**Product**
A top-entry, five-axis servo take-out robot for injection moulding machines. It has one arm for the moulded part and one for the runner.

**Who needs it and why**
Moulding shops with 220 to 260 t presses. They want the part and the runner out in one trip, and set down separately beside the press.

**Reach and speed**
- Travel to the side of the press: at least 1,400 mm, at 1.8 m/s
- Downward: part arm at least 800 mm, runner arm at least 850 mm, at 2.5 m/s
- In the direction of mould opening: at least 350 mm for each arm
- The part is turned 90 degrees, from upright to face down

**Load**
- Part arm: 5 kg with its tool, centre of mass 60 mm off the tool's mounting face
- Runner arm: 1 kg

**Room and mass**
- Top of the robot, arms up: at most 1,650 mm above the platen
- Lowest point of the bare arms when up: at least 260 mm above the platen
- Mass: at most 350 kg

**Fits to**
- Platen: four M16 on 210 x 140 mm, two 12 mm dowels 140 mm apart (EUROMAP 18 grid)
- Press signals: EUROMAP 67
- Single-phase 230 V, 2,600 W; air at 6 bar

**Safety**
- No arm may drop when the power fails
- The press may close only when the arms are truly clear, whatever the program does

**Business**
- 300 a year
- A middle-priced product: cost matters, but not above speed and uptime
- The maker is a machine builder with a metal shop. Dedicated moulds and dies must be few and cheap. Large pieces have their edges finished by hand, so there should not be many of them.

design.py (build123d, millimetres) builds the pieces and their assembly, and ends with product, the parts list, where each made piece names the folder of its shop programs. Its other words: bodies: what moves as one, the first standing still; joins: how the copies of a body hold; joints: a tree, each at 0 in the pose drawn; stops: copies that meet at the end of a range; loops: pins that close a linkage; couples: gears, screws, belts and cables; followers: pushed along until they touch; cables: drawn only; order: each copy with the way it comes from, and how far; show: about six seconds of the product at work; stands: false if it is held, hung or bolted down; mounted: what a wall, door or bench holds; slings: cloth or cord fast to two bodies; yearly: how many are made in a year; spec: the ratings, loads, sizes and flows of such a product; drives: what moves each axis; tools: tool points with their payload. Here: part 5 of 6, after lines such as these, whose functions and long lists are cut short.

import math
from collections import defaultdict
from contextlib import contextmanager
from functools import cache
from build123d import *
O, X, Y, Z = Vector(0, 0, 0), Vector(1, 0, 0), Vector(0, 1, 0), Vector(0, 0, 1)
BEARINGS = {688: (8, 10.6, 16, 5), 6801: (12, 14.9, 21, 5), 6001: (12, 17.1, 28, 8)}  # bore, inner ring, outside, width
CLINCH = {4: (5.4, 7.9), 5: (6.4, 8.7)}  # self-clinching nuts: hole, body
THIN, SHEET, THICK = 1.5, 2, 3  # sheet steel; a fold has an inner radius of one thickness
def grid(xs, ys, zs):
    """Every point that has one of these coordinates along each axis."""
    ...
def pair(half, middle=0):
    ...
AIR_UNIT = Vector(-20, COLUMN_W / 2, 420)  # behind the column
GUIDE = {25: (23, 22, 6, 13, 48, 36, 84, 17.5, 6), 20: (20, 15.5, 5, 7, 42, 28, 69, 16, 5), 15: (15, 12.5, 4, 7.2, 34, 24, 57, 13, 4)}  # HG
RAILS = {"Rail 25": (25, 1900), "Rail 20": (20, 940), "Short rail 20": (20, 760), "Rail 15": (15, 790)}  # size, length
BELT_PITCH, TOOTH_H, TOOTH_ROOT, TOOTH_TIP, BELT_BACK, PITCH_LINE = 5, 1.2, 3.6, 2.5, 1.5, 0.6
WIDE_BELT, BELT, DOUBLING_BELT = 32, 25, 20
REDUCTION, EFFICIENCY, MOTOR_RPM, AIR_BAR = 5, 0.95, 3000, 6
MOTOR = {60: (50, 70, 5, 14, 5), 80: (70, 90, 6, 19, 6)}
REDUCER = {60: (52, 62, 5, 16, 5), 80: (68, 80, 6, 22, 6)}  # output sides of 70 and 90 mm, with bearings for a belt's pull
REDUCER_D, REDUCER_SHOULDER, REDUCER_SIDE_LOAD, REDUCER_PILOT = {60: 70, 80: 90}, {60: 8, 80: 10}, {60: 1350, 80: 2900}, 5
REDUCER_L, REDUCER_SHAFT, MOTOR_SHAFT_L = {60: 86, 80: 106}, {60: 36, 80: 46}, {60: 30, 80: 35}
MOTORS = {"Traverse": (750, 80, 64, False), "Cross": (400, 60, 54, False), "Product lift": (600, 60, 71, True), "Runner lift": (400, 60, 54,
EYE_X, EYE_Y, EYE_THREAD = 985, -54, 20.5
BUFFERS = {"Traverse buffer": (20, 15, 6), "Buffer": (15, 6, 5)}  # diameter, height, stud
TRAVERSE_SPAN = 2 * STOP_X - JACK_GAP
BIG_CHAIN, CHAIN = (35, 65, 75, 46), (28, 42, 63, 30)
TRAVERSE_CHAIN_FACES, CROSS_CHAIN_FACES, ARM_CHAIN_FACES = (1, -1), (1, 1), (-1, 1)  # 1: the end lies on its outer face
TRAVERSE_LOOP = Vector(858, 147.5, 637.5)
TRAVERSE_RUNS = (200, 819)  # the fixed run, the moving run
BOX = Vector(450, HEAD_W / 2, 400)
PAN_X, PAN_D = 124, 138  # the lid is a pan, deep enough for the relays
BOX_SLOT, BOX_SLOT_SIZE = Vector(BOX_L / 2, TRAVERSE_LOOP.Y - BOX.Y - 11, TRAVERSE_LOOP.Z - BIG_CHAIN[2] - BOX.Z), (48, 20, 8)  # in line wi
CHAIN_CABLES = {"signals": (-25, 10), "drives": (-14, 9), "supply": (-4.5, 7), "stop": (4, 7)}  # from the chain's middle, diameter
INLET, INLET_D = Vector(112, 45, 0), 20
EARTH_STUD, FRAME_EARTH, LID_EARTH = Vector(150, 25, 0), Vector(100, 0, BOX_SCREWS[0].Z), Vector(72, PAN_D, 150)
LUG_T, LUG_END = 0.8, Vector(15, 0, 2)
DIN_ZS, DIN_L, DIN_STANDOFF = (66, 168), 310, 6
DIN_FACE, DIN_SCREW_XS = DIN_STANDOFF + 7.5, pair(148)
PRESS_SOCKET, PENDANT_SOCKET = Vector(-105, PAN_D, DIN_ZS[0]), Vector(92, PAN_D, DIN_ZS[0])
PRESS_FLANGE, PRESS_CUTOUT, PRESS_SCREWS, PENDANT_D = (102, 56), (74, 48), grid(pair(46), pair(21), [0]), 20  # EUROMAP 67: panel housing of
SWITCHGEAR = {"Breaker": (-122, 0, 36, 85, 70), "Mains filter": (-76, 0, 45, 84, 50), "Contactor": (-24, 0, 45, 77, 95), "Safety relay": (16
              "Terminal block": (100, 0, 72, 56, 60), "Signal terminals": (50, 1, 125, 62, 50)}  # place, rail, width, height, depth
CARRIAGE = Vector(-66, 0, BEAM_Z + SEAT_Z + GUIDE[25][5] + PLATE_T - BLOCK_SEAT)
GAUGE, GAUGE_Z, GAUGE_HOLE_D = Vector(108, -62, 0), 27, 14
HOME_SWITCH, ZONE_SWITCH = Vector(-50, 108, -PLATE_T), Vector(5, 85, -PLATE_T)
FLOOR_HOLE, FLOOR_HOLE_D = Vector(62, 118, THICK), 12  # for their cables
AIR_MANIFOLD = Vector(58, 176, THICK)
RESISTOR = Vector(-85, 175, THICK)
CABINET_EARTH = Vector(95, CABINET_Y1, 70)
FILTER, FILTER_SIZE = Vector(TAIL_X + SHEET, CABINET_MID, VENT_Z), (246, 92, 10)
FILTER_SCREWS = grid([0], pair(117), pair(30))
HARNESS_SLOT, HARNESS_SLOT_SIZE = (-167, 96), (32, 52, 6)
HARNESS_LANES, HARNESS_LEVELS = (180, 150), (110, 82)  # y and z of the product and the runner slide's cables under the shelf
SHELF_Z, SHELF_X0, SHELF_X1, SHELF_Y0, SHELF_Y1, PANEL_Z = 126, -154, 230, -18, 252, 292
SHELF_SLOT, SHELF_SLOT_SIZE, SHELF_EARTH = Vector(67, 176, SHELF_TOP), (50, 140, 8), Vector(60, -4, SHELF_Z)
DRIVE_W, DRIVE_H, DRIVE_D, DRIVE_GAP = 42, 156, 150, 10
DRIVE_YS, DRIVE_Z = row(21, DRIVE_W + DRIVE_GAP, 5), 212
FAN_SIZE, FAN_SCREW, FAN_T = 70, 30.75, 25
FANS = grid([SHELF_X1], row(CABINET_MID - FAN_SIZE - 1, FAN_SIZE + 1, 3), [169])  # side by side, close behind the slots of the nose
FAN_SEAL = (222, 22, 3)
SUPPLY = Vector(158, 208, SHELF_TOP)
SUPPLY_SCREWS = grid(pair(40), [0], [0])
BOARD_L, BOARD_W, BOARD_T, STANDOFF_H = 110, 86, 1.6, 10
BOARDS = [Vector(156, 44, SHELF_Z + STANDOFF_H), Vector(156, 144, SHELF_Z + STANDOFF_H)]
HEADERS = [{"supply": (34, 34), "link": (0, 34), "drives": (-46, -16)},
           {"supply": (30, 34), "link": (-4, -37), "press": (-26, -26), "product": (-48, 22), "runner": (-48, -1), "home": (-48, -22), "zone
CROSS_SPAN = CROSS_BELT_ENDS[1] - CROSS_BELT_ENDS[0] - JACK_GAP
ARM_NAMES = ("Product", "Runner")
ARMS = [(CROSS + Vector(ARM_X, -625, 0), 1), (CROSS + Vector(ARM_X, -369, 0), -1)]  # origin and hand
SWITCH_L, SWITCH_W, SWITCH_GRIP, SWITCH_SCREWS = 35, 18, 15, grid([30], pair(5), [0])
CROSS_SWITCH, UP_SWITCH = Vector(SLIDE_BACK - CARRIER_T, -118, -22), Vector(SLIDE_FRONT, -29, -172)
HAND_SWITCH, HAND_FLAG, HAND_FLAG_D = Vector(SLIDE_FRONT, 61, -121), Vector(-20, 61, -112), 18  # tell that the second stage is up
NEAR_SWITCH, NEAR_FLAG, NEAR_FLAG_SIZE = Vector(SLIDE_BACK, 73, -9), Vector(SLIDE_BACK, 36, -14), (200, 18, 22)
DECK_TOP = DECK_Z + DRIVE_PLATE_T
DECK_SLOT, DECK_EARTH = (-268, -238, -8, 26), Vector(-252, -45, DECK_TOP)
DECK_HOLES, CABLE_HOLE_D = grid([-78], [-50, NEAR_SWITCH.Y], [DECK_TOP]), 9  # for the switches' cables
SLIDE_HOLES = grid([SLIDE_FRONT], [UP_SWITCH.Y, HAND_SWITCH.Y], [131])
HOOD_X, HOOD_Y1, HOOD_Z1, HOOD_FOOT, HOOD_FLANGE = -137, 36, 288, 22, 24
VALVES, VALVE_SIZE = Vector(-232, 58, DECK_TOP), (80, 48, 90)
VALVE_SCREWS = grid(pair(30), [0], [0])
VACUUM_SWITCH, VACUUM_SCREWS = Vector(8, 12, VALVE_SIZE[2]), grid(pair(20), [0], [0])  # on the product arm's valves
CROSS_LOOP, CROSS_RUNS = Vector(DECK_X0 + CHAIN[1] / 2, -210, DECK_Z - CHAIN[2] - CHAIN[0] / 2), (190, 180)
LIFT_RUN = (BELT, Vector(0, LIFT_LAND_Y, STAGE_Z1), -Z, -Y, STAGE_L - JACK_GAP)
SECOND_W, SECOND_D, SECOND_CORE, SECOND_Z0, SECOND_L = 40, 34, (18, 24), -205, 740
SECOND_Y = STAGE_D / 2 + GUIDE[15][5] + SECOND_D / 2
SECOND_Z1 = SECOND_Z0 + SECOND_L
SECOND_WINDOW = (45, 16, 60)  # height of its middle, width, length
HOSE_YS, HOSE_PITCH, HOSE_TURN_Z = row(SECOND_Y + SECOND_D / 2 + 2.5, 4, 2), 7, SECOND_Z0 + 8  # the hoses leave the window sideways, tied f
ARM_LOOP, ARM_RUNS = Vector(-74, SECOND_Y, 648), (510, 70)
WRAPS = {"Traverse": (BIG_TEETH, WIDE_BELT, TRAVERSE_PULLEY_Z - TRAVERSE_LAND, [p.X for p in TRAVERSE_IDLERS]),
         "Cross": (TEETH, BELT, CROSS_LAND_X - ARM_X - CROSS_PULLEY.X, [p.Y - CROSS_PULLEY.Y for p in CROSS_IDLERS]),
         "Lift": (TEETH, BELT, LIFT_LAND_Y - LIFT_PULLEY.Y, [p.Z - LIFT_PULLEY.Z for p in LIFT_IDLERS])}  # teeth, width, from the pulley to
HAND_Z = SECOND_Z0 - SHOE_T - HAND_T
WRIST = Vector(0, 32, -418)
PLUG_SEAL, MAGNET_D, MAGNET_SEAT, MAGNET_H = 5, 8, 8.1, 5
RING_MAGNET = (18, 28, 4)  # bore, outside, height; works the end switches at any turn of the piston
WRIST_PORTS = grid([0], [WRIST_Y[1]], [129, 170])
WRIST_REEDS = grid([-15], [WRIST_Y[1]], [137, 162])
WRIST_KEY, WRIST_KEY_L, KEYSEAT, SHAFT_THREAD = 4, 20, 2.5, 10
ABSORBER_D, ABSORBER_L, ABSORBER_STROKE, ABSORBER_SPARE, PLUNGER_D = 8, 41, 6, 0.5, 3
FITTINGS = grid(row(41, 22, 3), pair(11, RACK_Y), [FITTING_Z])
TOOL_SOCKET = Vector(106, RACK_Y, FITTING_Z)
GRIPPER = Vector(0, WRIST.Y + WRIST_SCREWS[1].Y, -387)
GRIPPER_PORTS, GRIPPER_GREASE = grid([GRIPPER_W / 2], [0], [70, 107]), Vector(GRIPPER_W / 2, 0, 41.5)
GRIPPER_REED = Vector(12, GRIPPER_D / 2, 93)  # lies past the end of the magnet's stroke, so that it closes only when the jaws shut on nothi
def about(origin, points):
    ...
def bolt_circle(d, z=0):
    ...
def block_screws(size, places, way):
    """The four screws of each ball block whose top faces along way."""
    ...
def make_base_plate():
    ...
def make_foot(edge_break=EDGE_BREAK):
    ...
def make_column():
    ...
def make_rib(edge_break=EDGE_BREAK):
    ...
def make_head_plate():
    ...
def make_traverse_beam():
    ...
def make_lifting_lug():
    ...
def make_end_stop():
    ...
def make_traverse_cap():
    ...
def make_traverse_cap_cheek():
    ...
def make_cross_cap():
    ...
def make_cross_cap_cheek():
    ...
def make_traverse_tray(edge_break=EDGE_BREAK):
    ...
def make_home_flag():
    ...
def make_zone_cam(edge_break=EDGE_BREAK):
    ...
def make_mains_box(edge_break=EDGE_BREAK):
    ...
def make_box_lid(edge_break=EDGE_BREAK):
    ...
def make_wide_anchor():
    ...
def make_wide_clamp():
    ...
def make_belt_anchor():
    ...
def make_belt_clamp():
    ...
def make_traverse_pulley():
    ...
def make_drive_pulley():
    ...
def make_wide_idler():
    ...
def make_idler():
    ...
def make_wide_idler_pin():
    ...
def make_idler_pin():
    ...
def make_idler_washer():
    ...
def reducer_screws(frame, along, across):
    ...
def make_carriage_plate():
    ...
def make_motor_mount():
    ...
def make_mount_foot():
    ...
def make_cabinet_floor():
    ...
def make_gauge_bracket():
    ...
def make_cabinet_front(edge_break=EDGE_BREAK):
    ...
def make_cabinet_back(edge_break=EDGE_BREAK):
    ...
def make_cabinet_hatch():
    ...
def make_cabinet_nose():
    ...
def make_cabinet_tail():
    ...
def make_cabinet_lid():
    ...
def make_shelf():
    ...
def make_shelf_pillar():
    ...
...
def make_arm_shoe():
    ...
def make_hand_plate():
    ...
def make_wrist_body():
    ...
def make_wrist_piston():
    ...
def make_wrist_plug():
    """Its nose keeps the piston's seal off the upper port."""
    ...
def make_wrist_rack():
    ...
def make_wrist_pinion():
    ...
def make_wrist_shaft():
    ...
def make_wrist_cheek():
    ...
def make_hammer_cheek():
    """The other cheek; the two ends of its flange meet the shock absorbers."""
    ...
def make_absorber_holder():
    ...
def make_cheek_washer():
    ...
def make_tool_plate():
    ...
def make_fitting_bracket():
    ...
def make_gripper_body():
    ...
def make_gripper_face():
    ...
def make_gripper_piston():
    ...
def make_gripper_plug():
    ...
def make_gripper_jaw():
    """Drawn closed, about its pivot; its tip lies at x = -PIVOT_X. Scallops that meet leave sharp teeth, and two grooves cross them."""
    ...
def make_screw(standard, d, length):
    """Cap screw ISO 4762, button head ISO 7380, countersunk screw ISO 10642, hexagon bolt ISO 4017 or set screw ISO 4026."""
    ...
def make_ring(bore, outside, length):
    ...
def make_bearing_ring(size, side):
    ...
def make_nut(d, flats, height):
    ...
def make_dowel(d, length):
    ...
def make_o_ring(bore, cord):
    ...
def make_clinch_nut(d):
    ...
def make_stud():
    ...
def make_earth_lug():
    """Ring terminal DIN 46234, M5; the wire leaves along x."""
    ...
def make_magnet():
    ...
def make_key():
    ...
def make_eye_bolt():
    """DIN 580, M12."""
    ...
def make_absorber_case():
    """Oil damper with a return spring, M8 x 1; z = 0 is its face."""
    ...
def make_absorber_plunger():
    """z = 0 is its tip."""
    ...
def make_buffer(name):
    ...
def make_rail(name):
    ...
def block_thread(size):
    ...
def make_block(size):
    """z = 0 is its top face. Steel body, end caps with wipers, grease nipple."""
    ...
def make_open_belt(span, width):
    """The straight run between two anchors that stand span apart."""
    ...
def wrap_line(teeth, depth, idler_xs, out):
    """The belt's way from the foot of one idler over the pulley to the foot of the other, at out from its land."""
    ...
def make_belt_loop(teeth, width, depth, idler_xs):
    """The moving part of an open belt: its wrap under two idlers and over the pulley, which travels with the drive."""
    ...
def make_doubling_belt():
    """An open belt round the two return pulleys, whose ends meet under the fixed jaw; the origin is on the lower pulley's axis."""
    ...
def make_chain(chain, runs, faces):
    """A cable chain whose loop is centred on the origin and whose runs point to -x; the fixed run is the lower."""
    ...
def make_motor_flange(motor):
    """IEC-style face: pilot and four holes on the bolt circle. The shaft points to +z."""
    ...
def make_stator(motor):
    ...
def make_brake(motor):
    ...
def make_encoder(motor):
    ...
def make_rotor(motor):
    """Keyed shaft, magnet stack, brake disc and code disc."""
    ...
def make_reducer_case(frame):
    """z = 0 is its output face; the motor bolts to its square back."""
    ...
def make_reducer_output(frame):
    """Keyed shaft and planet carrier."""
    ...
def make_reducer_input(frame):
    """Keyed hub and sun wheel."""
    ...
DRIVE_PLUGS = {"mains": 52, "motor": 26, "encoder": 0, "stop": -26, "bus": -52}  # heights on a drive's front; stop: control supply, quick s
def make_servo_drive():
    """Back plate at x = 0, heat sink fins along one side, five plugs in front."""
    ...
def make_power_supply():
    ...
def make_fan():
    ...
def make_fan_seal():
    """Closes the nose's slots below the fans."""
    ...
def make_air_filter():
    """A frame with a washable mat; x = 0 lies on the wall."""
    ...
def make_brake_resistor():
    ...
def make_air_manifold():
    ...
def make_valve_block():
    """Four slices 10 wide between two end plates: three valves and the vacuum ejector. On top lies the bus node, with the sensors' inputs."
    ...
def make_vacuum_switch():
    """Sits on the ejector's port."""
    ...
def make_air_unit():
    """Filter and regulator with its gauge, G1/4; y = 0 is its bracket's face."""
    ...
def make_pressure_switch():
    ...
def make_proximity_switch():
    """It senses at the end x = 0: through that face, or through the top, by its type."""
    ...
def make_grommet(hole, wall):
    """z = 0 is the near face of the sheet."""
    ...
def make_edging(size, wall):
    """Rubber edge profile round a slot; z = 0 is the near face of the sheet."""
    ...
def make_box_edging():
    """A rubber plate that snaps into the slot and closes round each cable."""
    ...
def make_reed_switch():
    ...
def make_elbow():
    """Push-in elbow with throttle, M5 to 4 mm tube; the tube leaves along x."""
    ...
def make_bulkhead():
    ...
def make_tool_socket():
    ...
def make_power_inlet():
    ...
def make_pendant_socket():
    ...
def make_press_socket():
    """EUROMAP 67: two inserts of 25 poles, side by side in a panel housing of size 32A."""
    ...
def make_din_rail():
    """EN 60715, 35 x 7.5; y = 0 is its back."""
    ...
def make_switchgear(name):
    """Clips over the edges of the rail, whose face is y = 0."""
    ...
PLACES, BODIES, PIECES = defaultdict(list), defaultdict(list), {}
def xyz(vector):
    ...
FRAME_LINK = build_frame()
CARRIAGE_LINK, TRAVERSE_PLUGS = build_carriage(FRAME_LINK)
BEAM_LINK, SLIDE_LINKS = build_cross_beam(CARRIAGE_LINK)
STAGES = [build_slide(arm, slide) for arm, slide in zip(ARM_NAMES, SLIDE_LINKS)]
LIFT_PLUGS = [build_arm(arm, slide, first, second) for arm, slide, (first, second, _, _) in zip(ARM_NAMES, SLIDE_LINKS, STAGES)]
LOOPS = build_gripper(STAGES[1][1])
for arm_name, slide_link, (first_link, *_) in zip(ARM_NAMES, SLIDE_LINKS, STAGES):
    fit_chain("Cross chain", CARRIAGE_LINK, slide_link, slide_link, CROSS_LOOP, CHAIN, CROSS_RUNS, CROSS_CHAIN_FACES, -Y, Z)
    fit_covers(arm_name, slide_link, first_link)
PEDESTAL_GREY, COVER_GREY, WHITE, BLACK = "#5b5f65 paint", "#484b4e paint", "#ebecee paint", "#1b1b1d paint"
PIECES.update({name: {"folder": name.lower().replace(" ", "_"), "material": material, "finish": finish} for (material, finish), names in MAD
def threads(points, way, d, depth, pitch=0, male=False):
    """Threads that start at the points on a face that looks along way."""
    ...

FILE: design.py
def buy(name, title, material, finish, grams, tapped=(), **more):
    PIECES[name] = {"bought": title, "material": material, "finish": finish, "grams": grams, **({"threads": list(tapped)} if tapped else {}), **more}


STANDARD = {"Earth stud": "STUD M5x12", "Nut M5": "ISO4032 M5", "Panel nut M8": "ISO4035 M8x1", "Panel nut M12": "ISO4035 M12x1", "Panel nut M20": "ISO4035 M20x1.5", "Magnet": f"MAGNET {MAGNET_D}x{MAGNET_H}", **{f"Clinch nut M{size}": f"CLINCH M{size}" for size in CLINCH},
            **{f"Standoff {size}": f"STANDOFF {size}" for size in ("M3x10", "M4x6")}, **{f"Dowel {size}": f"ISO2338 {size}" for size in ("3x10", "4x22", "6x20", "6x24", "6x40", "8x24", "8x32")},
            **{f"O-ring {size}": f"ORING {size}" for size in ("5.5x1.5", "7x1.5", "13.5x1.5", "32.5x2")},
            **{f"Bearing {size} {side} ring": f"BEARING {size}" for size in BEARINGS for side in ("inner", "outer")}}
PIECES.update({name: {"bought": title} for name, title in STANDARD.items()})
PIECES["Standoff M4x6"]["finish"] = WHITE
for guide, series, grams_a_mm, block_grams in ((25, "HGL", 3.21, 470), (20, "EG", 2.08, 240), (15, "EG", 1.25, 150)):
    lengths = {name: length for name, (size, length) in RAILS.items() if size == guide}
    guide_title = f"linear guide {series}{guide}, rail {' and '.join(map(str, lengths.values()))} long with ball blocks"
    for part_name, rail_l in lengths.items():
        buy(part_name, guide_title, "bearing steel", "#4a4b4d paint", round(grams_a_mm * rail_l))
    buy(f"Block {guide}", guide_title, "bearing steel", "steel", block_grams, threads(block_screws(guide, [O], Z), Z, GUIDE[guide][8], block_thread(guide)))
for size, case_grams in ((60, 1000), (80, 2300)):
    reducer_title = f"planetary reducer for motor frame {size}, {REDUCER_D[size]} mm output, {REDUCTION}:1, keyed, {REDUCER_SIDE_LOAD[size]} N radial at mid-shaft"
    buy(f"Reducer {size} case", reducer_title, "aluminium", "aluminium", case_grams,
        threads(reducer_screws(size, X, Y), Z, REDUCER[size][2], 12) + threads(bolt_circle(MOTOR[size][1], -REDUCER_L[size]), -Z, MOTOR[size][2], 14))
    buy(f"Reducer {size} output", reducer_title, "steel", "steel", round(0.35 * case_grams))
    buy(f"Reducer {size} input", reducer_title, "steel", "steel", 200)
for motor_name, (motor_watts, size, _, has_brake) in MOTORS.items():
    motor_title = f"AC servo motor 230 V {motor_watts} W {MOTOR_RPM} rpm, frame {size}, 17-bit multi-turn absolute encoder" + ", 24 V holding brake 2 N m" * has_brake
    buy(f"{motor_name} motor flange", motor_title, "aluminium", "aluminium", 3 * size)
    buy(f"{motor_name} motor stator", motor_title, "steel", "black paint", round(2.3 * motor_watts))
    buy(f"{motor_name} motor rotor", motor_title, "steel", "steel", motor_watts)
    buy(f"{motor_name} motor encoder", motor_title, "PA6", "black plastic", 80)
    if has_brake:
        buy(f"{motor_name} motor brake", motor_title, "steel", "black paint", 480)
# Each axis has one belt, cut to the length of its run and its wraps; the run and the wrap are its standing and its travelling part
for belt_name, belt_span, wraps in (("Traverse", TRAVERSE_SPAN, 1), ("Cross", CROSS_SPAN, len(ARMS)), ("Lift", LIFT_RUN[-1], 1)):
    pulley_teeth, belt_width, wrap_depth, wrap_idlers = WRAPS[belt_name]
    wrap_l = wrap_line(pulley_teeth, wrap_depth, wrap_idlers, PITCH_LINE).length - (wrap_idlers[1] - wrap_idlers[0])
    belt_title = f"toothed belt {belt_width} AT5, open, high-flex steel cord, {BELT_PITCH * round((belt_span + wraps * wrap_l) / BELT_PITCH)} long, for the {belt_name.lower()} axis"
    for part_name, part_l in ((f"{belt_name} belt", belt_span), (f"{belt_name} belt loop", wrap_l)):
        buy(part_name, belt_title, "rubber", "black rubber", round(0.0033 * belt_width * part_l))
buy("Doubling belt", f"toothed belt {DOUBLING_BELT} AT5, open, steel cord, for the second stage", "rubber", "black rubber", 105)
for chain_name, (chain_h, chain_w, chain_r, _), chain_grams in (("Traverse", BIG_CHAIN, 950), ("Cross", CHAIN, 260), ("Arm", CHAIN, 350)):
    buy(f"{chain_name} chain", f"cable chain {chain_h} x {chain_w}, R{chain_r}, with strain-relief end links, for the {chain_name.lower()} axis", "PA6", "black plastic", chain_grams, flexible=True)
for part_name, (buffer_d, buffer_h, stud_d) in BUFFERS.items():
    buy(part_name, f"rubber buffer {buffer_d} x {buffer_h} with M{stud_d} stud", "rubber", "black rubber", round(0.7 * buffer_h), threads([O], Z, stud_d, 6, male=True))
for hole_d, sheet_t in ((GAUGE_HOLE_D, SHEET), (FLOOR_HOLE_D, THICK)):
    buy(f"Grommet {hole_d}x{sheet_t}", f"rubber grommet for a {hole_d} mm hole in {sheet_t} mm sheet", "rubber", "black rubber", 1)
buy("Eye bolt", "eye bolt DIN 580 M12", "steel", "zinc steel", 180, threads([O], Z, 12, EYE_THREAD, male=True))
for part_name, (slot_l, slot_w, _) in (("Harness edging", HARNESS_SLOT_SIZE), ("Shelf edging", SHELF_SLOT_SIZE)):
    buy(part_name, f"rubber edge grommet, cut for a slot {slot_l} x {slot_w}", "rubber", "black rubber", round((slot_l + slot_w) / 20))
buy("Earth lug", "ring terminal DIN 46234 M5, 2.5 mm2", "copper", "nickel", 1)
buy("Box edging", f"rubber cable entry plate IP54 for a slot {BOX_SLOT_SIZE[0]} x {BOX_SLOT_SIZE[1]}, four cables", "rubber", "black rubber", 5)
buy("Key", f"parallel key DIN 6885 A {WRIST_KEY} x {WRIST_KEY} x {WRIST_KEY_L}", "steel", "steel", 2)
buy("Ring magnet", "piston ring magnet, bonded NdFeB, Br 0.65 T, {1} x {0} x {2}".format(*RING_MAGNET), "steel", "black plastic", 9)
absorber_title = f"hydraulic shock absorber M{ABSORBER_D} x 1, stroke {ABSORBER_STROKE}, 2.9 J, with return spring"
buy("Absorber case", absorber_title, "steel", "nickel", 12, threads([O], Z, ABSORBER_D, ABSORBER_L, 1, True))
buy("Absorber plunger", absorber_title, "steel", "steel", 1)
buy("Servo drive", "servo drive 230 V 750 W, CANopen, with 24 V control supply, quick stop input with adjustable ramp, two-channel safe torque off, dynamic brake, brake output and built-in braking resistor", "aluminium", "#2c2e31 plastic", 1300)

buy("Power supply", "power supply 230 V to 24 V 6 A", "aluminium", "aluminium", 350, threads(SUPPLY_SCREWS, -Z, 3, 6))
buy("Fan", f"fan {FAN_SIZE} x {FAN_T}, 24 V 3 W, 60 m3/h", "PA6", "black plastic", 75, threads(grid(pair(FAN_SCREW), pair(FAN_SCREW), [FAN_T]), Z, 4, FAN_T))
buy("Fan seal", "self-adhesive foam strip {1} x {2}, {0} long".format(*FAN_SEAL), "foam", "black rubber", 2)
buy("Air filter", "filter frame {} x {} with washable mat G2".format(*FILTER_SIZE), "PA6", "black plastic", 70, threads(FILTER_SCREWS, -X, 4, FILTER_SIZE[2]))
buy("Brake resistor", "braking resistor 50 ohm 100 W in aluminium case", "aluminium", "aluminium", 200)
buy("Air manifold", "push-in manifold, 8 mm in, three outlets", "PA6", "black plastic", 45)
buy("Valve block", "valve island 24 V with CANopen node and eight sensor inputs, three 5/2 impulse valves 1 W and a vacuum ejector", "aluminium", "aluminium", 620,
    threads(VALVE_SCREWS, -Z, 4, 10) + threads(about(VACUUM_SWITCH, VACUUM_SCREWS), Z, 3, 8))
buy("Vacuum switch", "digital vacuum switch 24 V, 0 to -1 bar, for the ejector's port", "PA6", "black plastic", 20)
buy("Air unit", "filter regulator G1/4 with gauge", "aluminium", "#2c2e31 plastic", 260)
buy("Pressure switch", "digital pressure switch 24 V", "PA6", "white plastic", 40, threads(grid(pair(10), [0], [GAUGE_Z]), Y, 3, 6))
buy("Proximity switch", "inductive proximity switch 18 x 18, 24 V, sensing 5 mm at the top", "PA6", "black plastic", 25)
buy("Cross switch", "inductive proximity switch 18 x 18, 24 V, sensing 5 mm at the end", "PA6", "black plastic", 25)
buy("Reed switch", "reed switch 24 V", "PA6", "black plastic", 1)
buy("Elbow", "push-in elbow with throttle, M5 to 4 mm tube", "brass", "nickel", 7, threads([O], Z, 5, 3.5, male=True))
buy("Bulkhead", "push-in bulkhead union, 4 mm tube", "brass", "nickel", 14, threads([O], Z, 12, 10, 1, True))
buy("Tool socket", "panel socket M12, 8 poles, 24 V", "brass", "nickel", 16, threads([O], Z, 12, 10, 1, True))
buy("Power inlet", "mains inlet 230 V 16 A, 2 poles and earth", "PA6", "black plastic", 45, threads([O], Z, INLET_D, 12, 1.5, True))
buy("Pendant socket", "panel socket M20, 12 poles, 24 V", "brass", "nickel", 40, threads([O], Z, PENDANT_D, 12, 1.5, True))
buy("Press socket", "EUROMAP 67 panel socket, 50 poles, housing size 32A", "aluminium", "grey paint", 260, threads(PRESS_SCREWS, -Z, 4, 6))
buy("DIN rail", f"top-hat rail EN 60715 35 x 7.5, {DIN_L} long", "steel", "zinc steel", 105)
for part_name, part_title, part_grams in (("Breaker", "circuit breaker 230 V C16, 2 poles", 230), ("Mains filter", "mains filter 250 V 16 A", 350), ("Contactor", "contactor 230 V 18 A, 24 V coil, with mirror contact", 490),
                                          *[(name, "safety relay 24 V, two channels, feedback loop, two instant and three 0.5 s delayed contacts", 230) for name in ("Safety relay", "Guard relay")],
                                          ("Terminal block", "terminal block 400 V 24 A, 12 ways with earth", 140), ("Signal terminals", "push-in terminals 24 V 10 A, 24 double-deck, 48 ways, front entry", 260)):
    buy(part_name, part_title, "PA6", "light grey plastic", part_grams)


# ================================================================ Cables and tubes

# 230 V 16 A from the inlet: terminal block, breaker, filter, contactor, terminal block; through the traverse chain (3 x 2.5) to the five drives, plug to plug.
#   The drives take 750 + 600 + 3 x 400 W, 12 A in all; each feeds its motor by a 6 mm cable (4 x 1 and 2 for the brake, 14 A peak) and reads its absolute encoder by a 5 mm one.
#   Each has a braking resistor built in, the traverse drive a larger one outside; the two lift drives have the 24 V 0.4 A brake outputs.
# Earth: from the inlet and the terminal block to the studs of the box and its lid and to the pedestal's screw; with the mains to the drives and the studs of the shelf and the cabinet;
#   from there a core in each motor cable, and a wire of its own to each slide's deck.
# 230 V 1 A from ahead of the contactor: through the traverse chain to the power supply.
# 24 V 6 A from the power supply, which no stop turns off: the drives' control supply (5 x 0.3 A, plug to plug), controller board (0.2 A; CAN to the drives and to the I/O board),
#   I/O board (1 A), and by the stop cable (8 x 0.75) the two safety relays (0.3 A), the contactor (0.2 A), the brakes (0.8 A) and the valves (0.25 A).
#   The I/O board feeds the three fans and reads the home, zone and pressure switches. Its cable to each slide carries 24 V and CAN for the valve block's node, the valves' 24 V behind a 0.5 A fuse, and "arm up".
#   The node reads that slide's crosswise switch, the reed switches and, on the product slide, the vacuum switch, the tool socket and the switch that sees the runner slide come near.
#   The drives hold the slides to 1.3 m/s. When that switch comes on, the slides brake until they close at 0.25 m/s at most, which the buffers between them take; their ranges end 4 mm short of the buffers.
#   The switches of the first and the second stage lie in series and give "arm up" by wire. On the I/O board it works a relay, and so does the zone switch:
#   the press gets "mould area free" only while both arms are up or the carriage is outside, whatever the program does.
# Stop circuit, two channels, stop category 1: the pendant's button and the press's stop go to the safety relay, the press's guard door to the guard relay; the contacts of the two lie in series.
#   The instant ones go to the drives' quick stop and the I/O board, and the drives brake by their set ramps: the traverse in 0.22 s and 225 mm, the slides in 0.07 s, the product lift in 0.3 s and 225 mm, which spares the wrist, the runner lift in 0.08 s and 60 mm.
#   After 0.5 s the delayed ones open both channels of each drive's safe torque off, and the 24 V of the contactor, the brakes and the valves; impulse valves stay as they are.
#   The contactor's mirror contact lies in the relays' feedback loop. The button's second pair of contacts goes to the press. A drive that trips shorts its motor's windings.
#   The press's other signals and the pendant's bus go by the signal terminals (38 of 48 ways) and the traverse chain (20 x 0.25) to the I/O board.
# Air, 5 to 6 bar: filter regulator, traverse chain, manifold; from there to the pressure switch and the valve blocks, and down each arm.

CABLES = []
POWER, SIGNAL, AIR, LIVE, NEUTRAL, EARTH = "black rubber", "#2a2c2f plastic", "black plastic", "brown plastic", "blue plastic", "#8fbf26 plastic"
BEND = 3.2  # diameters


def bends(link, points, radius, hanging=False):
    """Stations (body, point, direction) along straight runs that are joined by arcs; a hanging hose takes the widest arcs that it can."""
    points = [link.at(Vector(p)) for p in points]
    ways = [(b - a).normalized() for a, b in zip(points, points[1:])]
    stations = [(link.body, points[0], ways[0])]
    for before, p, after, a, b in zip(points, points[1:], points[2:], ways, ways[1:]):
        reach = max(radius * math.tan(math.radians(a.get_angle(b)) / 2), hanging * 0.48 * min((p - before).length, (after - p).length))
        stations += [(link.body, p - a * reach, a), (link.body, p + b * reach, b)]
    return stations + [(link.body, points[-1], ways[-1])]


def through_chain(link, bodies, centre, chain, runs, x, z):
    """Stations along a chain's middle; bodies carry its fixed end, its loop and its moving end."""
    r = chain[2]
    stations = [(0, -x * runs[0] - z * r, x), (1, -z * r, x), (1, x * r, z), (1, z * r, -x), (2, -x * runs[1] + z * r, -x)]
    return [(bodies[k].body, link.at(centre + p), link.way(way)) for k, p, way in stations]


def strand(stations, offset):
    """One cable of a bundle: it starts at offset from the middle, and keeps its place through the bends."""
    result, before = [], stations[0][2]
    for body, point, way in stations:
        if before.cross(way).length > 1e-6:
            offset = offset.rotate(Axis(O, before.cross(way)), before.get_angle(way))
        result.append((body, point + offset, way))
        before = way
    return result


def cable(d, finish, *legs):
    """Each leg is a list of stations, or a link and the corners of a way on it."""
    stations = [s for leg in legs for s in (bends(*leg, BEND * d) if isinstance(leg, tuple) else leg)]
    stations = [s for s, after in zip(stations, stations[1:]) if (after[1] - s[1]).length > 1.5] + stations[-1:]
    CABLES.append({"d": d, "finish": finish, "through": [[body, xyz(point), xyz(way)] for body, point, way in stations]})


def last(link, stations):
    """Where the stations end, in the link's frame."""
    return link.way(stations[-1][1] - link.origin)


def arch(link, d, finish, start, end, level):
    """A wire between two terminals that look up, or down."""
    cable(d, finish, (link, [start, (start.X, start.Y, level), (end.X, end.Y, level), end]))


def terminal(name, side, x, y):
    """On the top or the underside of a unit on the rails."""
    place, rail, _, height, depth = SWITCHGEAR[name]
    return Vector(place + x, y, DIN_ZS[rail] + side * (height / 2 if y < DIN_FACE + depth - 14 else 20))


def signal_terminal(x, z):
    _, rail, _, _, depth = SWITCHGEAR["Signal terminals"]
    return Vector(x, DIN_FACE + depth, DIN_ZS[rail] + z)


def drive_plug(k, plug, y=0):
    return Vector(SHELF_X0 + THICK + DRIVE_D + 14, DRIVE_YS[k] + y, DRIVE_Z + DRIVE_PLUGS[plug])


def header(board, name):
    return BOARDS[board] + Vector(*HEADERS[board][name], BOARD_T)


def wire_box(box):
    for y, finish in ((24, LIVE), (30, NEUTRAL)):
        arch(box, 3, finish, terminal("Terminal block", 1, -30, y), terminal("Breaker", 1, 0, y), 128)
        arch(box, 3, finish, terminal("Breaker", -1, 0, y), terminal("Mains filter", -1, -8, y), 9)
        arch(box, 3, finish, terminal("Mains filter", 1, 0, y), terminal("Contactor", 1, -10, y), 120)
        arch(box, 3, finish, terminal("Contactor", -1, 0, y), terminal("Terminal block", -1, -30, y), 9)
        arch(box, 3, finish, terminal("Mains filter", -1, 8, y + 12), terminal("Terminal block", -1, -24, y + 12), 9)
        for coil_or_feedback in (y + 30, y + 46):
            arch(box, 2, SIGNAL, terminal("Safety relay", 1, 0, coil_or_feedback), terminal("Contactor", 1, 12, coil_or_feedback), 126)
    arch(box, 3, SIGNAL, terminal("Safety relay", 1, 0, 90), terminal("Guard relay", 1, 0, 90), 128)
    for name, z in (("Safety relay", -10), ("Guard relay", 10)):
        start = terminal(name, 1, 0, 108)
        end = signal_terminal(start.X, z)
        cable(5, SIGNAL, (box, [start, (start.X, start.Y, end.Z), end]))
    for x, finish in ((-5, LIVE), (0, EARTH), (5, NEUTRAL)):
        cable(3, finish, (box, [INLET + Vector(x, 0, 12), terminal("Terminal block", -1, INLET.X - SWITCHGEAR["Terminal block"][0] + x, INLET.Y)]))
    start, end = terminal("Terminal block", -1, 22, EARTH_STUD.Y), EARTH_STUD + Vector(-LUG_END.X, 0, THIN + LUG_END.Z)
    cable(3, EARTH, (box, [start, (start.X, start.Y, end.Z), end]))
    start, end = terminal("Terminal block", 1, 0, 17), FRAME_EARTH + Vector(0, THIN + LUG_END.Z, -LUG_END.X)
    cable(3, EARTH, (box, [start, start + Z * 5, end - Z * 5, end]))
    start, end = terminal("Terminal block", 1, LID_EARTH.X - SWITCHGEAR["Terminal block"][0], 45), LID_EARTH - Vector(0, THIN + LUG_END.Z, LUG_END.X)
    arch(box, 3, EARTH, start, end, 112)
    for socket, inside, d, end in ((PRESS_SOCKET, 8, 9, signal_terminal(-2, 10)), (PENDANT_SOCKET, 12, 6, signal_terminal(PENDANT_SOCKET.X, 12))):
        cable(d, SIGNAL, (box, [socket - Y * inside, (socket.X, 98, socket.Z), (socket.X, 98, end.Z), *[(end.X, 98, end.Z)] * (end.X != socket.X), end]))


def wire_traverse(frame, carriage):
    chain = through_chain(frame, (frame, frame, carriage), TRAVERSE_LOOP, BIG_CHAIN, TRAVERSE_RUNS, X, Z)
    supply, press, (place, _, width, _, _) = SUPPLY + Vector(-64, 0, 60), header(1, "press"), SWITCHGEAR["Signal terminals"]

    def from_below(name, x):
        return lambda p: [terminal(name, 1, x, p.Y), (SWITCHGEAR[name][0] + x, p.Y, p.Z)]

    def to_drive(plug, x):
        end = drive_plug(2, plug)
        return lambda p: [(x, p.Y, p.Z), (x, p.Y, end.Z - 50), (x, end.Y, end.Z), end]

    ways = {"signals": (SIGNAL, lambda p: [(place + width / 2, p.Y, p.Z)], lambda p: [(74, p.Y, p.Z), (74, p.Y, 204), (press.X + 10, press.Y, 204), press + X * 10]),
            "drives": (POWER, from_below("Terminal block", 30), to_drive("mains", 62)),
            "supply": (POWER, from_below("Terminal block", 20), lambda p: [(80, p.Y, p.Z), (80, p.Y, 135), (70, supply.Y, supply.Z), supply]),
            "stop": (SIGNAL, from_below("Guard relay", 0), to_drive("stop", 50))}
    for name, (finish, start, rest) in ways.items():
        y, d = CHAIN_CABLES[name]
        run = strand(chain, Y * y)
        first, end = run[0][1] - BOX, last(carriage, run)
        cable(d, finish, (frame.shifted(BOX), [*start(first), first]), run, (carriage, [end, *rest(end)]))
    run, outlet, behind = strand(chain, Y * 18), AIR_UNIT + Vector(30, 32, 0), BOX.Y + PAN_D + 10
    first, end = run[0][1], last(carriage, run)
    way = [outlet, outlet + X * 60, (230, behind, first.Z), (first.X - 74, behind, first.Z), first - X * 12, first]
    cable(8, AIR, (frame, way), run, (carriage, [end, (AIR_MANIFOLD.X + 11, end.Y, end.Z)]))


def wire_cabinet(carriage):
    for k in range(len(DRIVE_YS) - 1):
        for plug, d, finish, z in (("mains", 3, LIVE, 7), ("mains", 3, NEUTRAL, 0), ("mains", 3, EARTH, -7), ("stop", 5, SIGNAL, 0), ("bus", 4, SIGNAL, 0)):
            a, b = drive_plug(k, plug, 9) + Z * z, drive_plug(k + 1, plug, -9) + Z * z
            cable(d, finish, (carriage, [a, a + X * 17, b + X * 17, b]))
    start, end = drive_plug(0, "mains", -9) - Z * 7, SHELF_EARTH + Vector(0, LUG_END.X, THICK + LUG_END.Z)
    cable(3, EARTH, (carriage, [start, (end.X, start.Y, start.Z), (end.X, end.Y + 14, 180), end + Y * 14, end]))
    start, end = CABINET_EARTH + Vector(0, -SHEET - LUG_END.Z, LUG_END.X), drive_plug(4, "mains", 9) - Z * 7
    cable(3, EARTH, (carriage, [start, start + Z * 8, (84, end.Y, 118), (84, end.Y, end.Z), end]))
    start, end = SUPPLY + Vector(-64, 8, 40), drive_plug(4, "stop", 9)
    cable(4, POWER, (carriage, [start, start - X * 10, end + X * 20, end]))
    for plug, d, finish, end, x in zip(("motor", "encoder"), (6, 5), (POWER, SIGNAL), TRAVERSE_PLUGS, (80, 68)):
        start = drive_plug(4, plug)
        cable(d, finish, (carriage, [start, (x - 20, end.Y + 12 * (d - 5), start.Z), (x, end.Y + 6 * (d - 5), 120), (x, end.Y, end.Z), end]))
    lead, end = RESISTOR + Vector(0, 47, 12), drive_plug(4, "mains", 6)
    cable(4, POWER, (carriage, [lead, (lead.X, 249, lead.Z), (50, 249, lead.Z), (50, 240, 100), (50, 240, end.Z), end + X * 14, end]))
    start, end = header(0, "drives"), drive_plug(0, "bus", -6)
    cable(4, SIGNAL, (carriage, [start, (start.X, start.Y, end.Z), end + X * 30, end]))
    arch(carriage, 4, SIGNAL, header(0, "link"), header(1, "link"), 160)
    for board, x in ((0, 38), (1, 24)):
        arch(carriage, 4, POWER, SUPPLY + Vector(x, 0, 82), header(board, "supply"), 236 - 8 * board)
    for k, fan in enumerate(FANS):
        arch(carriage, 3, POWER, fan + Vector(15, 0, FAN_SIZE / 2), header(1, "fan"), 218 + 4 * k)
    for switch, name, side in ((HOME_SWITCH, "home", 1), (ZONE_SWITCH, "zone", -1)):
        start, hole, end = switch + Vector(SWITCH_L, 0, -SWITCH_W / 2), FLOOR_HOLE - X * 1.7 * side, header(1, name)
        cable(3, SIGNAL, (carriage, [start, (hole.X - 14, start.Y, start.Z), (hole.X, hole.Y, start.Z), (hole.X, hole.Y, 160 + 2 * side), (end.X, end.Y, 160 + 2 * side), end]))
    port, end, outlet = GAUGE + Z * GAUGE_Z, header(1, "pressure"), AIR_MANIFOLD + Vector(0, -15, 40)
    cable(4, AIR, (carriage, [outlet, outlet + Z * 30, (outlet.X, 64, outlet.Z + 30), (port.X, 20, port.Z + 3), port + Z * 3]))
    cable(3, SIGNAL, (carriage, [port - Z * 3, (port.X, 60, port.Z - 3), (port.X, 112, port.Z + 30), (86, 113, 100), (86, 113, 170), (end.X, end.Y, 170), end]))


def wire_slide(k, carriage, slide, cross_plugs, lift_plugs):
    """Six strands in two layers, and an earth wire between them: from under the shelf, out of the cabinet, along the tray, through the chain and up through the deck."""
    lane, level, x = HARNESS_LANES[k], HARNESS_LEVELS[k], HARNESS_SLOT[0] + 2
    chain = through_chain(slide, (carriage, carriage, slide), CROSS_LOOP, CHAIN, CROSS_RUNS, -Y, Z)
    entry = chain[0][1] - CARRIAGE
    way = [(30, lane, HARNESS_LEVELS[0]), (-50, lane, HARNESS_LEVELS[0]), (-110, lane, level), (x, lane, level), (x, -60, level)]
    if slide.hand > 0:
        way += [(x, -200, entry.Z + 24), (x, entry.Y + 190, entry.Z + 24), entry + Y * 40, entry]
    else:  # the runner's chain opens toward the tip, so its bundle turns back
        way += [(x, -200, entry.Z), (x, entry.Y - 45, entry.Z), entry - Y * 45, entry]
    mouth, slot = last(slide, chain), Vector(CROSS_LOOP.X, 8, DECK_TOP + 4)
    bundle = bends(carriage, way, 28) + chain + bends(slide, [mouth, (slot.X, slot.Y, mouth.Z), slot], 28)
    drives = (3, 2) if slide.hand > 0 else (0, 1)  # of the crosswise and the vertical motor

    def lay(d, finish, column, layer, start, rest):
        run = strand(bundle, Vector(0, 7 * column, 4 * layer))
        first, end = run[0][1] - CARRIAGE, last(slide, run)
        drop = first.X + 24 - 4 * layer
        cable(d, finish, (carriage, [*start(drop, first.Y), (drop, first.Y, first.Z), first]), run, (slide, [end, *rest(end)]))

    def from_drive(plug):
        return lambda drop, y: [plug, (drop, plug.Y, plug.Z), (drop, y, 152)]

    def to_lift(plug, top):
        return lambda p: [(p.X, p.Y, top), (min(p.X, plug.X), plug.Y, top), *([(plug.X, plug.Y, top)] if plug.X > p.X + 40 else []), plug]

    for plug, d, finish, layer, cross, lift in zip(("motor", "encoder"), (6, 5), (POWER, SIGNAL), (-1, 1), cross_plugs, lift_plugs):
        lay(d, finish, -1, layer, from_drive(drive_plug(drives[0], plug)), lambda p: [(p.X, p.Y, 190), (p.X, cross.Y, cross.Z), cross])
        lay(d, finish, 0, layer, from_drive(drive_plug(drives[1], plug)), to_lift(lift, lift.Z + 21))
    lug = DECK_EARTH + Vector(0, LUG_END.X, LUG_END.Z)
    lay(3, EARTH, -0.5, 0, from_drive(drive_plug(drives[1], "motor", 7) - Z * 7), lambda p: [(p.X, p.Y, 138), (lug.X, -10, 138), lug + Y * 10, lug])
    source, outlet, face = header(1, ARM_NAMES[k].lower()), AIR_MANIFOLD + Vector(0, 15 - 15 * k, 40), VALVES.Y - VALVE_SIZE[1] / 2
    lay(5, SIGNAL, 1, 1, lambda drop, y: [source, (source.X, source.Y, 172), (drop, y, 172)], lambda p: [(p.X, p.Y, 190), (p.X, face, 190)])
    lay(6, AIR, 1, -1, lambda drop, y: [outlet, outlet + Z * 12, (drop, y, 80)], lambda p: [(p.X, p.Y, 141), (p.X, face, 141)])
    behind, lane = DECK_HOLES[0].X, HOOD_Y1 + 2
    tails = {name: place + Vector(side * SWITCH_W / 2, 0, SWITCH_L) for name, place, side in (("up", UP_SWITCH, 1), ("hand", HAND_SWITCH, 1), ("cross", CROSS_SWITCH, -1), ("near", NEAR_SWITCH, -1))}
    ways = [[tails["cross"], tails["cross"] + Z * 10, (behind, DECK_HOLES[0].Y, tails["cross"].Z + 10), (behind, DECK_HOLES[0].Y, 127)],
            *[[tail, (tail.X, tail.Y, hole.Z), (behind - 3, tail.Y, hole.Z)] for tail, hole in zip((tails["up"], tails["hand"]), SLIDE_HOLES)],
            [tails["near"], (behind, NEAR_SWITCH.Y, 139)]]
    for n, way in enumerate(ways[:3 + (slide.hand > 0)]):
        z, riser, node = 127 + 4 * n, HOOD_X - 32 + 4 * n, VALVES + Vector(VALVE_SIZE[0] / 2, lane - VALVES.Y, 66 + 5 * n)
        cable(3, SIGNAL, (slide, [*way, (way[-1][0], lane, z), (riser, lane, z), (riser, lane, node.Z), node]))
    if slide.hand > 0:
        top = VALVES + VACUUM_SWITCH
        arch(slide, 3, SIGNAL, top + Z * 24, top - Y * 24, top.Z + 36)


def wire_arm(slide, first, second, ends):
    """From the valve block through the arch of the chain and down inside the second stage; ends gives each strand's way on from the window."""
    chain = through_chain(slide, (slide, first, second), ARM_LOOP, CHAIN, ARM_RUNS, Z, X)
    entry, mouth = slide.way(chain[0][1] - slide.origin), last(slide, chain)
    core, window_z = -3, SECOND_Z0 + SECOND_WINDOW[0]
    outlet = Vector(VALVES.X + VALVE_SIZE[0] / 2, SECOND_Y, DECK_TOP + 6.5)
    bundle = bends(slide, [outlet, (entry.X, SECOND_Y, outlet.Z), entry], 14.5) + chain
    bundle += bends(second, [mouth, mouth - Z * 6, (core, SECOND_Y, SECOND_Z1 + 8), (core, SECOND_Y, window_z + SECOND_WINDOW[2])], 22)
    for k, (finish, rest) in enumerate(ends):
        run = strand(bundle, slide.way(Vector(0, (len(ends) - 1) // 2 - 2 * (k // 2), 1 - 2 * (k % 2)) * 2.3))
        end = last(second, run)
        out = Vector(end.X, HOSE_YS[k % 2], window_z - HOSE_PITCH * (k // 2 - 1))
        tie = (out + Vector(rest(out)[0])) / 2
        cable(4, finish, run, (second, [end, (end.X, end.Y, out.Z + 1.2 * (out.Y - end.Y)), out, tie]), bends(second, [tie, *rest(out)], BEND * 4, hanging=True))


def wrist_ends():
    def from_above(point):
        return lambda p: [(point.X + 4, p.Y, HOSE_TURN_Z), (point.X, point.Y, point.Z + 32), point]

    def from_side(point, reach):
        return lambda p: [(reach, p.Y, HOSE_TURN_Z), (reach, point.Y, point.Z), point]

    reed = WRIST + WRIST_REEDS[1] + Vector(0, 4, 9)
    return [(SIGNAL, from_above(WRIST + TOOL_SOCKET + Z * 10)), *[(AIR, from_above(WRIST + p + Z * (SHEET + 14))) for p in FITTINGS[::-1]],
            (SIGNAL, lambda p: [(-48, p.Y, HOSE_TURN_Z), (-48, reed.Y, reed.Z), reed]),
            *[(AIR, from_side(WRIST + p + Vector(12, 7, 0), reach)) for p, reach in zip(WRIST_PORTS, (50, 43))]]


def gripper_ends():
    def looped(point, reach):
        return lambda p: [(48, p.Y, HOSE_TURN_Z), (48, point.Y - reach, HAND_Z), (point.X, point.Y - reach, point.Z), point]

    reed = GRIPPER + Vector(GRIPPER_REED.X, -GRIPPER_REED.Y - 2, GRIPPER_REED.Z + 12)
    return [*[(AIR, looped(GRIPPER + p + Vector(7, -12, 0), reach)) for p, reach in zip(GRIPPER_PORTS, (52, 40))],
            (SIGNAL, lambda p: [(48, p.Y, HOSE_TURN_Z), (48, reed.Y, reed.Z + 28), reed + Z * 28, reed])]


wire_box(FRAME_LINK.shifted(BOX))
wire_traverse(FRAME_LINK, CARRIAGE_LINK)
wire_cabinet(CARRIAGE_LINK)
for arm_index, (slide_link, (first_link, second_link, _, deck_plugs), arm_ends) in enumerate(zip(SLIDE_LINKS, STAGES, (wrist_ends(), gripper_ends()))):
    wire_slide(arm_index, CARRIAGE_LINK, slide_link, deck_plugs, LIFT_PLUGS[arm_index])
    wire_arm(slide_link, first_link, second_link, arm_ends)
for lead_x, lead_finish in zip(pair(1.5), (LIVE, NEUTRAL)):
    cable(1.5, lead_finish, (STAGES[0][1], [WRIST + WRIST_REEDS[1] + Vector(lead_x, 2, -5), WRIST + WRIST_REEDS[0] + Vector(lead_x, 2, 12)]))


def copies(name, piece):
    return [place * piece for place in PLACES[name]]


if __name__ == "__main__":
    assembly = Compound(children=[
        *copies("Base plate", make_base_plate()),  # Base plate
        *copies("Foot", make_foot()),  # Foot
        *copies("Column", make_column()),  # Column
        *copies("Rib", make_rib()),  # Rib
        *copies("Head plate", make_head_plate()),  # Head plate
        *copies("Dowel 8x24", make_dowel(8, 24)),  # Dowel 8x24
        *copies("Traverse beam", make_traverse_beam()),  # Traverse beam
        *copies("Air unit", make_air_unit()),  # Air unit
        *copies("Home flag", make_home_flag()),  # Home flag
        *copies("Zone cam", make_zone_cam()),  # Zone cam
        *copies("Lifting lug", make_lifting_lug()),  # Lifting lug
        *copies("Traverse tray", make_traverse_tray()),  # Traverse tray
        *copies("Clinch nut M4", make_clinch_nut(4)),  # Clinch nut M4
        *copies("Rail 25", make_rail("Rail 25")),  # Rail 25
        *copies("Block 25", make_block(25)),  # Block 25
        *copies("End stop", make_end_stop()),  # End stop
        *copies("Traverse buffer", make_buffer("Traverse buffer")),  # Traverse buffer
        *copies("Eye bolt", make_eye_bolt()),  # Eye bolt
        *copies("Wide anchor", make_wide_anchor()),  # Wide anchor
        *copies("Nut M5", make_nut(5, 8, 4.7)),  # Nut M5
        *copies("Carriage plate", make_carriage_plate()),  # Carriage plate
        *copies("Proximity switch", make_proximity_switch()),  # Proximity switch
        *copies("Cabinet floor", make_cabinet_floor()),  # Cabinet floor
        *copies("Clinch nut M5", make_clinch_nut(5)),  # Clinch nut M5
        *copies("Air manifold", make_air_manifold()),  # Air manifold
        *copies("Shelf pillar", make_shelf_pillar()),  # Shelf pillar
        *copies("Motor mount", make_motor_mount()),  # Motor mount
        *copies("Mount foot", make_mount_foot()),  # Mount foot
        *copies("Reducer 80 case", make_reducer_case(80)),  # Reducer 80 case
        *copies("Reducer 80 output", make_reducer_output(80)),  # Reducer 80 output
        *copies("Reducer 80 input", make_reducer_input(80)),  # Reducer 80 input
        *copies("Traverse pulley", make_traverse_pulley()),  # Traverse pulley
        *copies("Wide idler pin", make_wide_idler_pin()),  # Wide idler pin
        *copies("Wide idler", make_wide_idler()),  # Wide idler
        *copies("Bearing 6001 inner ring", make_bearing_ring(6001, "inner")),  # Bearing 6001 inner ring
        *copies("Bearing 6001 outer ring", make_bearing_ring(6001, "outer")),  # Bearing 6001 outer ring
        *copies("Idler washer", make_idler_washer()),  # Idler washer
        *copies("Traverse motor stator", make_stator("Traverse")),  # Traverse motor stator
        *copies("Traverse motor flange", make_motor_flange("Traverse")),  # Traverse motor flange
        *copies("Traverse motor encoder", make_encoder("Traverse")),  # Traverse motor encoder
        *copies("Traverse motor rotor", make_rotor("Traverse")),  # Traverse motor rotor
        *copies("Traverse belt", make_open_belt(TRAVERSE_SPAN, WIDE_BELT)),  # Traverse belt
        *copies("Traverse belt loop", make_belt_loop(*WRAPS["Traverse"])),  # Traverse belt loop
        *copies("Wide clamp", make_wide_clamp()),  # Wide clamp
        *copies("Brake resistor", make_brake_resistor()),  # Brake resistor
        *copies("Traverse chain", make_chain(BIG_CHAIN, TRAVERSE_RUNS, TRAVERSE_CHAIN_FACES)),  # Traverse chain
        *copies("Traverse cap", make_traverse_cap()),  # Traverse cap
        *copies("Traverse cap cheek", make_traverse_cap_cheek()),  # Traverse cap cheek
        *copies("Cross beam", make_cross_beam()),  # Cross beam
        *copies("Rail 20", make_rail("Rail 20")),  # Rail 20
        *copies("Short rail 20", make_rail("Short rail 20")),  # Short rail 20
        *copies("Block 20", make_block(20)),  # Block 20
        *copies("Cross stop", make_cross_stop()),  # Cross stop
        *copies("End block", make_end_block()),  # End block
        *copies("Striker", make_striker()),  # Striker
        *copies("Near flag", make_near_flag()),  # Near flag
        *copies("Switch dog", make_switch_dog()),  # Switch dog
        *copies("Rating plate", make_rating_plate()),  # Rating plate
        *copies("Belt post", make_belt_post()),  # Belt post
        *copies("Dowel 6x24", make_dowel(6, 24)),  # Dowel 6x24
        *copies("Dowel 6x20", make_dowel(6, 20)),  # Dowel 6x20
        *copies("Dowel 6x40", make_dowel(6, 40)),  # Dowel 6x40
        *copies("Belt anchor", make_belt_anchor()),  # Belt anchor
        *copies("Anchor plate", make_anchor_plate()),  # Anchor plate
        *copies("Cross tray", make_cross_tray()),  # Cross tray
        *copies("Cross cap", make_cross_cap()),  # Cross cap
        *copies("Cross cap cheek", make_cross_cap_cheek()),  # Cross cap cheek
        *copies("Product slide", make_product_slide()),  # Product slide
        *copies("Bridge bar", make_bridge_bar()),  # Bridge bar
        *copies("Cover post", make_cover_post()),  # Cover post
        *copies("Switch carrier", make_switch_carrier()),  # Switch carrier
        *copies("Cross switch", make_proximity_switch()),  # Cross switch
        *copies("Buffer", make_buffer("Buffer")),  # Buffer
        *copies("First stage", make_first_stage()),  # First stage
        *copies("Rail 15", make_rail("Rail 15")),  # Rail 15
        *copies("Block 15", make_block(15)),  # Block 15
        *copies("End plate", make_end_plate()),  # End plate
        *copies("Arm post", make_arm_post()),  # Arm post
        *copies("Catch post", make_catch_post()),  # Catch post
        *copies("Hand flag", make_hand_flag()),  # Hand flag
        *copies("Product deck", make_product_deck()),  # Product deck
        *copies("Reducer 60 case", make_reducer_case(60)),  # Reducer 60 case
        *copies("Reducer 60 output", make_reducer_output(60)),  # Reducer 60 output
        *copies("Reducer 60 input", make_reducer_input(60)),  # Reducer 60 input
        *copies("Drive pulley", make_drive_pulley()),  # Drive pulley
        *copies("Idler pin", make_idler_pin()),  # Idler pin
        *copies("Idler", make_idler()),  # Idler
        *copies("Cross motor stator", make_stator("Cross")),  # Cross motor stator
        *copies("Cross motor flange", make_motor_flange("Cross")),  # Cross motor flange
        *copies("Cross motor encoder", make_encoder("Cross")),  # Cross motor encoder
        *copies("Cross motor rotor", make_rotor("Cross")),  # Cross motor rotor
        *copies("Product hood", make_product_hood()),  # Product hood
        *copies("Hood cheek", make_hood_cheek()),  # Hood cheek
        *copies("Earth lug", make_earth_lug()),  # Earth lug
        *copies("Valve block", make_valve_block()),  # Valve block
        *copies("Vacuum switch", make_vacuum_switch()),  # Vacuum switch
        *copies("Low chain bracket", make_low_chain_bracket()),  # Low chain bracket
        *copies("Runner slide", make_runner_slide()),  # Runner slide
        *copies("Runner deck", make_runner_deck()),  # Runner deck
        *copies("Runner hood", make_runner_hood()),  # Runner hood
        *copies("Cross belt", make_open_belt(CROSS_SPAN, BELT)),  # Cross belt
        *copies("Cross belt loop", make_belt_loop(*WRAPS["Cross"])),  # Cross belt loop
        *copies("Belt clamp", make_belt_clamp()),  # Belt clamp
        *copies("Plate spacer", make_plate_spacer()),  # Plate spacer
        *copies("Product lift plate", make_product_lift_plate()),  # Product lift plate
        *copies("Product lift motor stator", make_stator("Product lift")),  # Product lift motor stator
        *copies("Product lift motor flange", make_motor_flange("Product lift")),  # Product lift motor flange
        *copies("Product lift motor encoder", make_encoder("Product lift")),  # Product lift motor encoder
        *copies("Product lift motor brake", make_brake("Product lift")),  # Product lift motor brake
        *copies("Product lift motor rotor", make_rotor("Product lift")),  # Product lift motor rotor
        *copies("Lift belt", make_open_belt(LIFT_RUN[-1], BELT)),  # Lift belt
        *copies("Lift belt loop", make_belt_loop(*WRAPS["Lift"])),  # Lift belt loop
        *copies("Second stage", make_second_stage()),  # Second stage
        *copies("Arm shoe", make_arm_shoe()),  # Arm shoe
        *copies("High chain bracket", make_high_chain_bracket()),  # High chain bracket
        *copies("Belt bracket", make_belt_bracket()),  # Belt bracket
        *copies("Return fork", make_return_fork()),  # Return fork
        *copies("Return pulley", make_return_pulley()),  # Return pulley
        *copies("Bearing 688 inner ring", make_bearing_ring(688, "inner")),  # Bearing 688 inner ring
        *copies("Bearing 688 outer ring", make_bearing_ring(688, "outer")),  # Bearing 688 outer ring
        *copies("Return spacer", make_return_spacer()),  # Return spacer
        *copies("Dowel 8x32", make_dowel(8, 32)),  # Dowel 8x32
        *copies("Doubling belt", make_doubling_belt()),  # Doubling belt
        *copies("Moving jaw", make_moving_jaw()),  # Moving jaw
        *copies("Fixed jaw", make_fixed_jaw()),  # Fixed jaw
        *copies("Bridge plate", make_bridge_plate()),  # Bridge plate
        *copies("Arm chain", make_chain(CHAIN, ARM_RUNS, ARM_CHAIN_FACES)),  # Arm chain
        *copies("Runner lift plate", make_runner_lift_plate()),  # Runner lift plate
        *copies("Runner lift motor stator", make_stator("Runner lift")),  # Runner lift motor stator
        *copies("Runner lift motor flange", make_motor_flange("Runner lift")),  # Runner lift motor flange
        *copies("Runner lift motor encoder", make_encoder("Runner lift")),  # Runner lift motor encoder
        *copies("Runner lift motor brake", make_brake("Runner lift")),  # Runner lift motor brake
        *copies("Runner lift motor rotor", make_rotor("Runner lift")),  # Runner lift motor rotor
        *copies("Wrist body", make_wrist_body()),  # Wrist body
        *copies("Wrist rack", make_wrist_rack()),  # Wrist rack
        *copies("O-ring 13.5x1.5", make_o_ring(13.5, 1.5)),  # O-ring 13.5x1.5
        *copies("O-ring 7x1.5", make_o_ring(7, 1.5)),  # O-ring 7x1.5
        *copies("Wrist piston", make_wrist_piston()),  # Wrist piston
        *copies("O-ring 32.5x2", make_o_ring(32.5, 2)),  # O-ring 32.5x2
        *copies("Magnet", make_magnet()),  # Magnet
        *copies("Ring magnet", make_ring(*RING_MAGNET)),  # Ring magnet

        *copies("Wrist plug", make_wrist_plug()),  # Wrist plug
        *copies("Wrist pinion", make_wrist_pinion()),  # Wrist pinion
        *copies("Wrist shaft", make_wrist_shaft()),  # Wrist shaft
        *copies("Key", make_key()),  # Key
        *copies("Bearing 6801 inner ring", make_bearing_ring(6801, "inner")),  # Bearing 6801 inner ring
        *copies("Bearing 6801 outer ring", make_bearing_ring(6801, "outer")),  # Bearing 6801 outer ring
        *copies("Wrist cheek", make_wrist_cheek()),  # Wrist cheek
        *copies("Hammer cheek", make_hammer_cheek()),  # Hammer cheek
        *copies("Absorber holder", make_absorber_holder()),  # Absorber holder
        *copies("Absorber case", make_absorber_case()),  # Absorber case
        *copies("Absorber plunger", make_absorber_plunger()),  # Absorber plunger
        *copies("Panel nut M8", make_nut(8, 13, 4)),  # Panel nut M8
        *copies("Cheek washer", make_cheek_washer()),  # Cheek washer
        *copies("Tool plate", make_tool_plate()),  # Tool plate
        *copies("Elbow", make_elbow()),  # Elbow
        *copies("Reed switch", make_reed_switch()),  # Reed switch
        *copies("Hand plate", make_hand_plate()),  # Hand plate
        *copies("Fitting bracket", make_fitting_bracket()),  # Fitting bracket
        *copies("Bulkhead", make_bulkhead()),  # Bulkhead
        *copies("Panel nut M12", make_nut(12, 18, 6)),  # Panel nut M12
        *copies("Tool socket", make_tool_socket()),  # Tool socket
        *copies("Gripper body", make_gripper_body()),  # Gripper body
        *copies("Dowel 4x22", make_dowel(4, 22)),  # Dowel 4x22
        *copies("Gripper jaw", make_gripper_jaw()),  # Gripper jaw
        *copies("Gripper piston", make_gripper_piston()),  # Gripper piston
        *copies("O-ring 5.5x1.5", make_o_ring(5.5, 1.5)),  # O-ring 5.5x1.5
        *copies("Dowel 3x10", make_dowel(3, 10)),  # Dowel 3x10
        *copies("Gripper face", make_gripper_face()),  # Gripper face
        *copies("Gripper plug", make_gripper_plug()),  # Gripper plug
        *copies("Cross chain", make_chain(CHAIN, CROSS_RUNS, CROSS_CHAIN_FACES)),  # Cross chain
        *copies("Arm guard", make_arm_guard()),  # Arm guard
        *copies("Product cover", make_product_cover()),  # Product cover
        *copies("Product scoop", make_product_scoop()),  # Product scoop
        *copies("Runner cover", make_runner_cover()),  # Runner cover
        *copies("Runner scoop", make_runner_scoop()),  # Runner scoop
        *copies("Cabinet nose", make_cabinet_nose()),  # Cabinet nose
        *copies("Cabinet front", make_cabinet_front()),  # Cabinet front
        *copies("Cabinet back", make_cabinet_back()),  # Cabinet back
        *copies("Cabinet tail", make_cabinet_tail()),  # Cabinet tail
        *copies("Cabinet hatch", make_cabinet_hatch()),  # Cabinet hatch
        *copies("Air filter", make_air_filter()),  # Air filter
        *copies("Fan seal", make_fan_seal()),  # Fan seal
        *copies("Harness edging", make_edging(HARNESS_SLOT_SIZE, SHEET)),  # Harness edging
        *copies("Grommet 14x2", make_grommet(14, 2)),  # Grommet 14x2
        *copies("Grommet 12x3", make_grommet(FLOOR_HOLE_D, THICK)),  # Grommet 12x3
        *copies("Shelf", make_shelf()),  # Shelf
        *copies("Standoff M3x10", make_ring(3, 4.2, STANDOFF_H)),  # Standoff M3x10
        *copies("Earth stud", make_stud()),  # Earth stud
        *copies("Shelf edging", make_edging(SHELF_SLOT_SIZE, THICK)),  # Shelf edging
        *copies("Servo drive", make_servo_drive()),  # Servo drive
        *copies("Fan", make_fan()),  # Fan
        *copies("Controller board", make_controller_board()),  # Controller board
        *copies("IO board", make_io_board()),  # IO board
        *copies("Power supply", make_power_supply()),  # Power supply
        *copies("Cabinet lid", make_cabinet_lid()),  # Cabinet lid
        *copies("Gauge bracket", make_gauge_bracket()),  # Gauge bracket
        *copies("Pressure switch", make_pressure_switch()),  # Pressure switch
        *copies("Mains box", make_mains_box()),  # Mains box
        *copies("Standoff M4x6", make_ring(4, 7.1, DIN_STANDOFF)),  # Standoff M4x6
        *copies("Box edging", make_box_edging()),  # Box edging
        *copies("Power inlet", make_power_inlet()),  # Power inlet
        *copies("Panel nut M20", make_nut(20, 30, 10)),  # Panel nut M20
        *copies("DIN rail", make_din_rail()),  # DIN rail
        *copies("Breaker", make_switchgear("Breaker")),  # Breaker
        *copies("Mains filter", make_switchgear("Mains filter")),  # Mains filter
        *copies("Contactor", make_switchgear("Contactor")),  # Contactor
        *copies("Safety relay", make_switchgear("Safety relay")),  # Safety relay
        *copies("Guard relay", make_switchgear("Guard relay")),  # Guard relay
        *copies("Signal terminals", make_switchgear("Signal terminals")),  # Signal terminals
        *copies("Terminal block", make_switchgear("Terminal block")),  # Terminal block
        *copies("Box lid", make_box_lid()),  # Box lid
        *copies("Press socket", make_press_socket()),  # Press socket
        *copies("Pendant socket", make_pendant_socket()),  # Pendant socket
        *copies("Button screw M3x6", make_screw("ISO7380", 3, 6)),  # Button screw M3x6
        *copies("Button screw M3x8", make_screw("ISO7380", 3, 8)),  # Button screw M3x8
        *copies("Button screw M4x6", make_screw("ISO7380", 4, 6)),  # Button screw M4x6
        *copies("Button screw M4x8", make_screw("ISO7380", 4, 8)),  # Button screw M4x8
        *copies("Button screw M4x10", make_screw("ISO7380", 4, 10)),  # Button screw M4x10
        *copies("Button screw M4x12", make_screw("ISO7380", 4, 12)),  # Button screw M4x12
        *copies("Button screw M5x8", make_screw("ISO7380", 5, 8)),  # Button screw M5x8
        *copies("Button screw M5x10", make_screw("ISO7380", 5, 10)),  # Button screw M5x10
        *copies("Button screw M5x12", make_screw("ISO7380", 5, 12)),  # Button screw M5x12
        *copies("Button screw M5x16", make_screw("ISO7380", 5, 16)),  # Button screw M5x16
        *copies("Button screw M6x16", make_screw("ISO7380", 6, 16)),  # Button screw M6x16
        *copies("Cap screw M3x10", make_screw("ISO4762", 3, 10)),  # Cap screw M3x10
        *copies("Cap screw M3x12", make_screw("ISO4762", 3, 12)),  # Cap screw M3x12
        *copies("Cap screw M3x20", make_screw("ISO4762", 3, 20)),  # Cap screw M3x20
        *copies("Cap screw M4x10", make_screw("ISO4762", 4, 10)),  # Cap screw M4x10
        *copies("Cap screw M4x12", make_screw("ISO4762", 4, 12)),  # Cap screw M4x12
        *copies("Cap screw M4x14", make_screw("ISO4762", 4, 14)),  # Cap screw M4x14
        *copies("Cap screw M4x16", make_screw("ISO4762", 4, 16)),  # Cap screw M4x16
        *copies("Cap screw M4x25", make_screw("ISO4762", 4, 25)),  # Cap screw M4x25
        *copies("Cap screw M4x35", make_screw("ISO4762", 4, 35)),  # Cap screw M4x35
        *copies("Cap screw M5x12", make_screw("ISO4762", 5, 12)),  # Cap screw M5x12
        *copies("Cap screw M5x16", make_screw("ISO4762", 5, 16)),  # Cap screw M5x16
        *copies("Cap screw M5x20", make_screw("ISO4762", 5, 20)),  # Cap screw M5x20
        *copies("Cap screw M5x25", make_screw("ISO4762", 5, 25)),  # Cap screw M5x25
        *copies("Cap screw M5x50", make_screw("ISO4762", 5, 50)),  # Cap screw M5x50
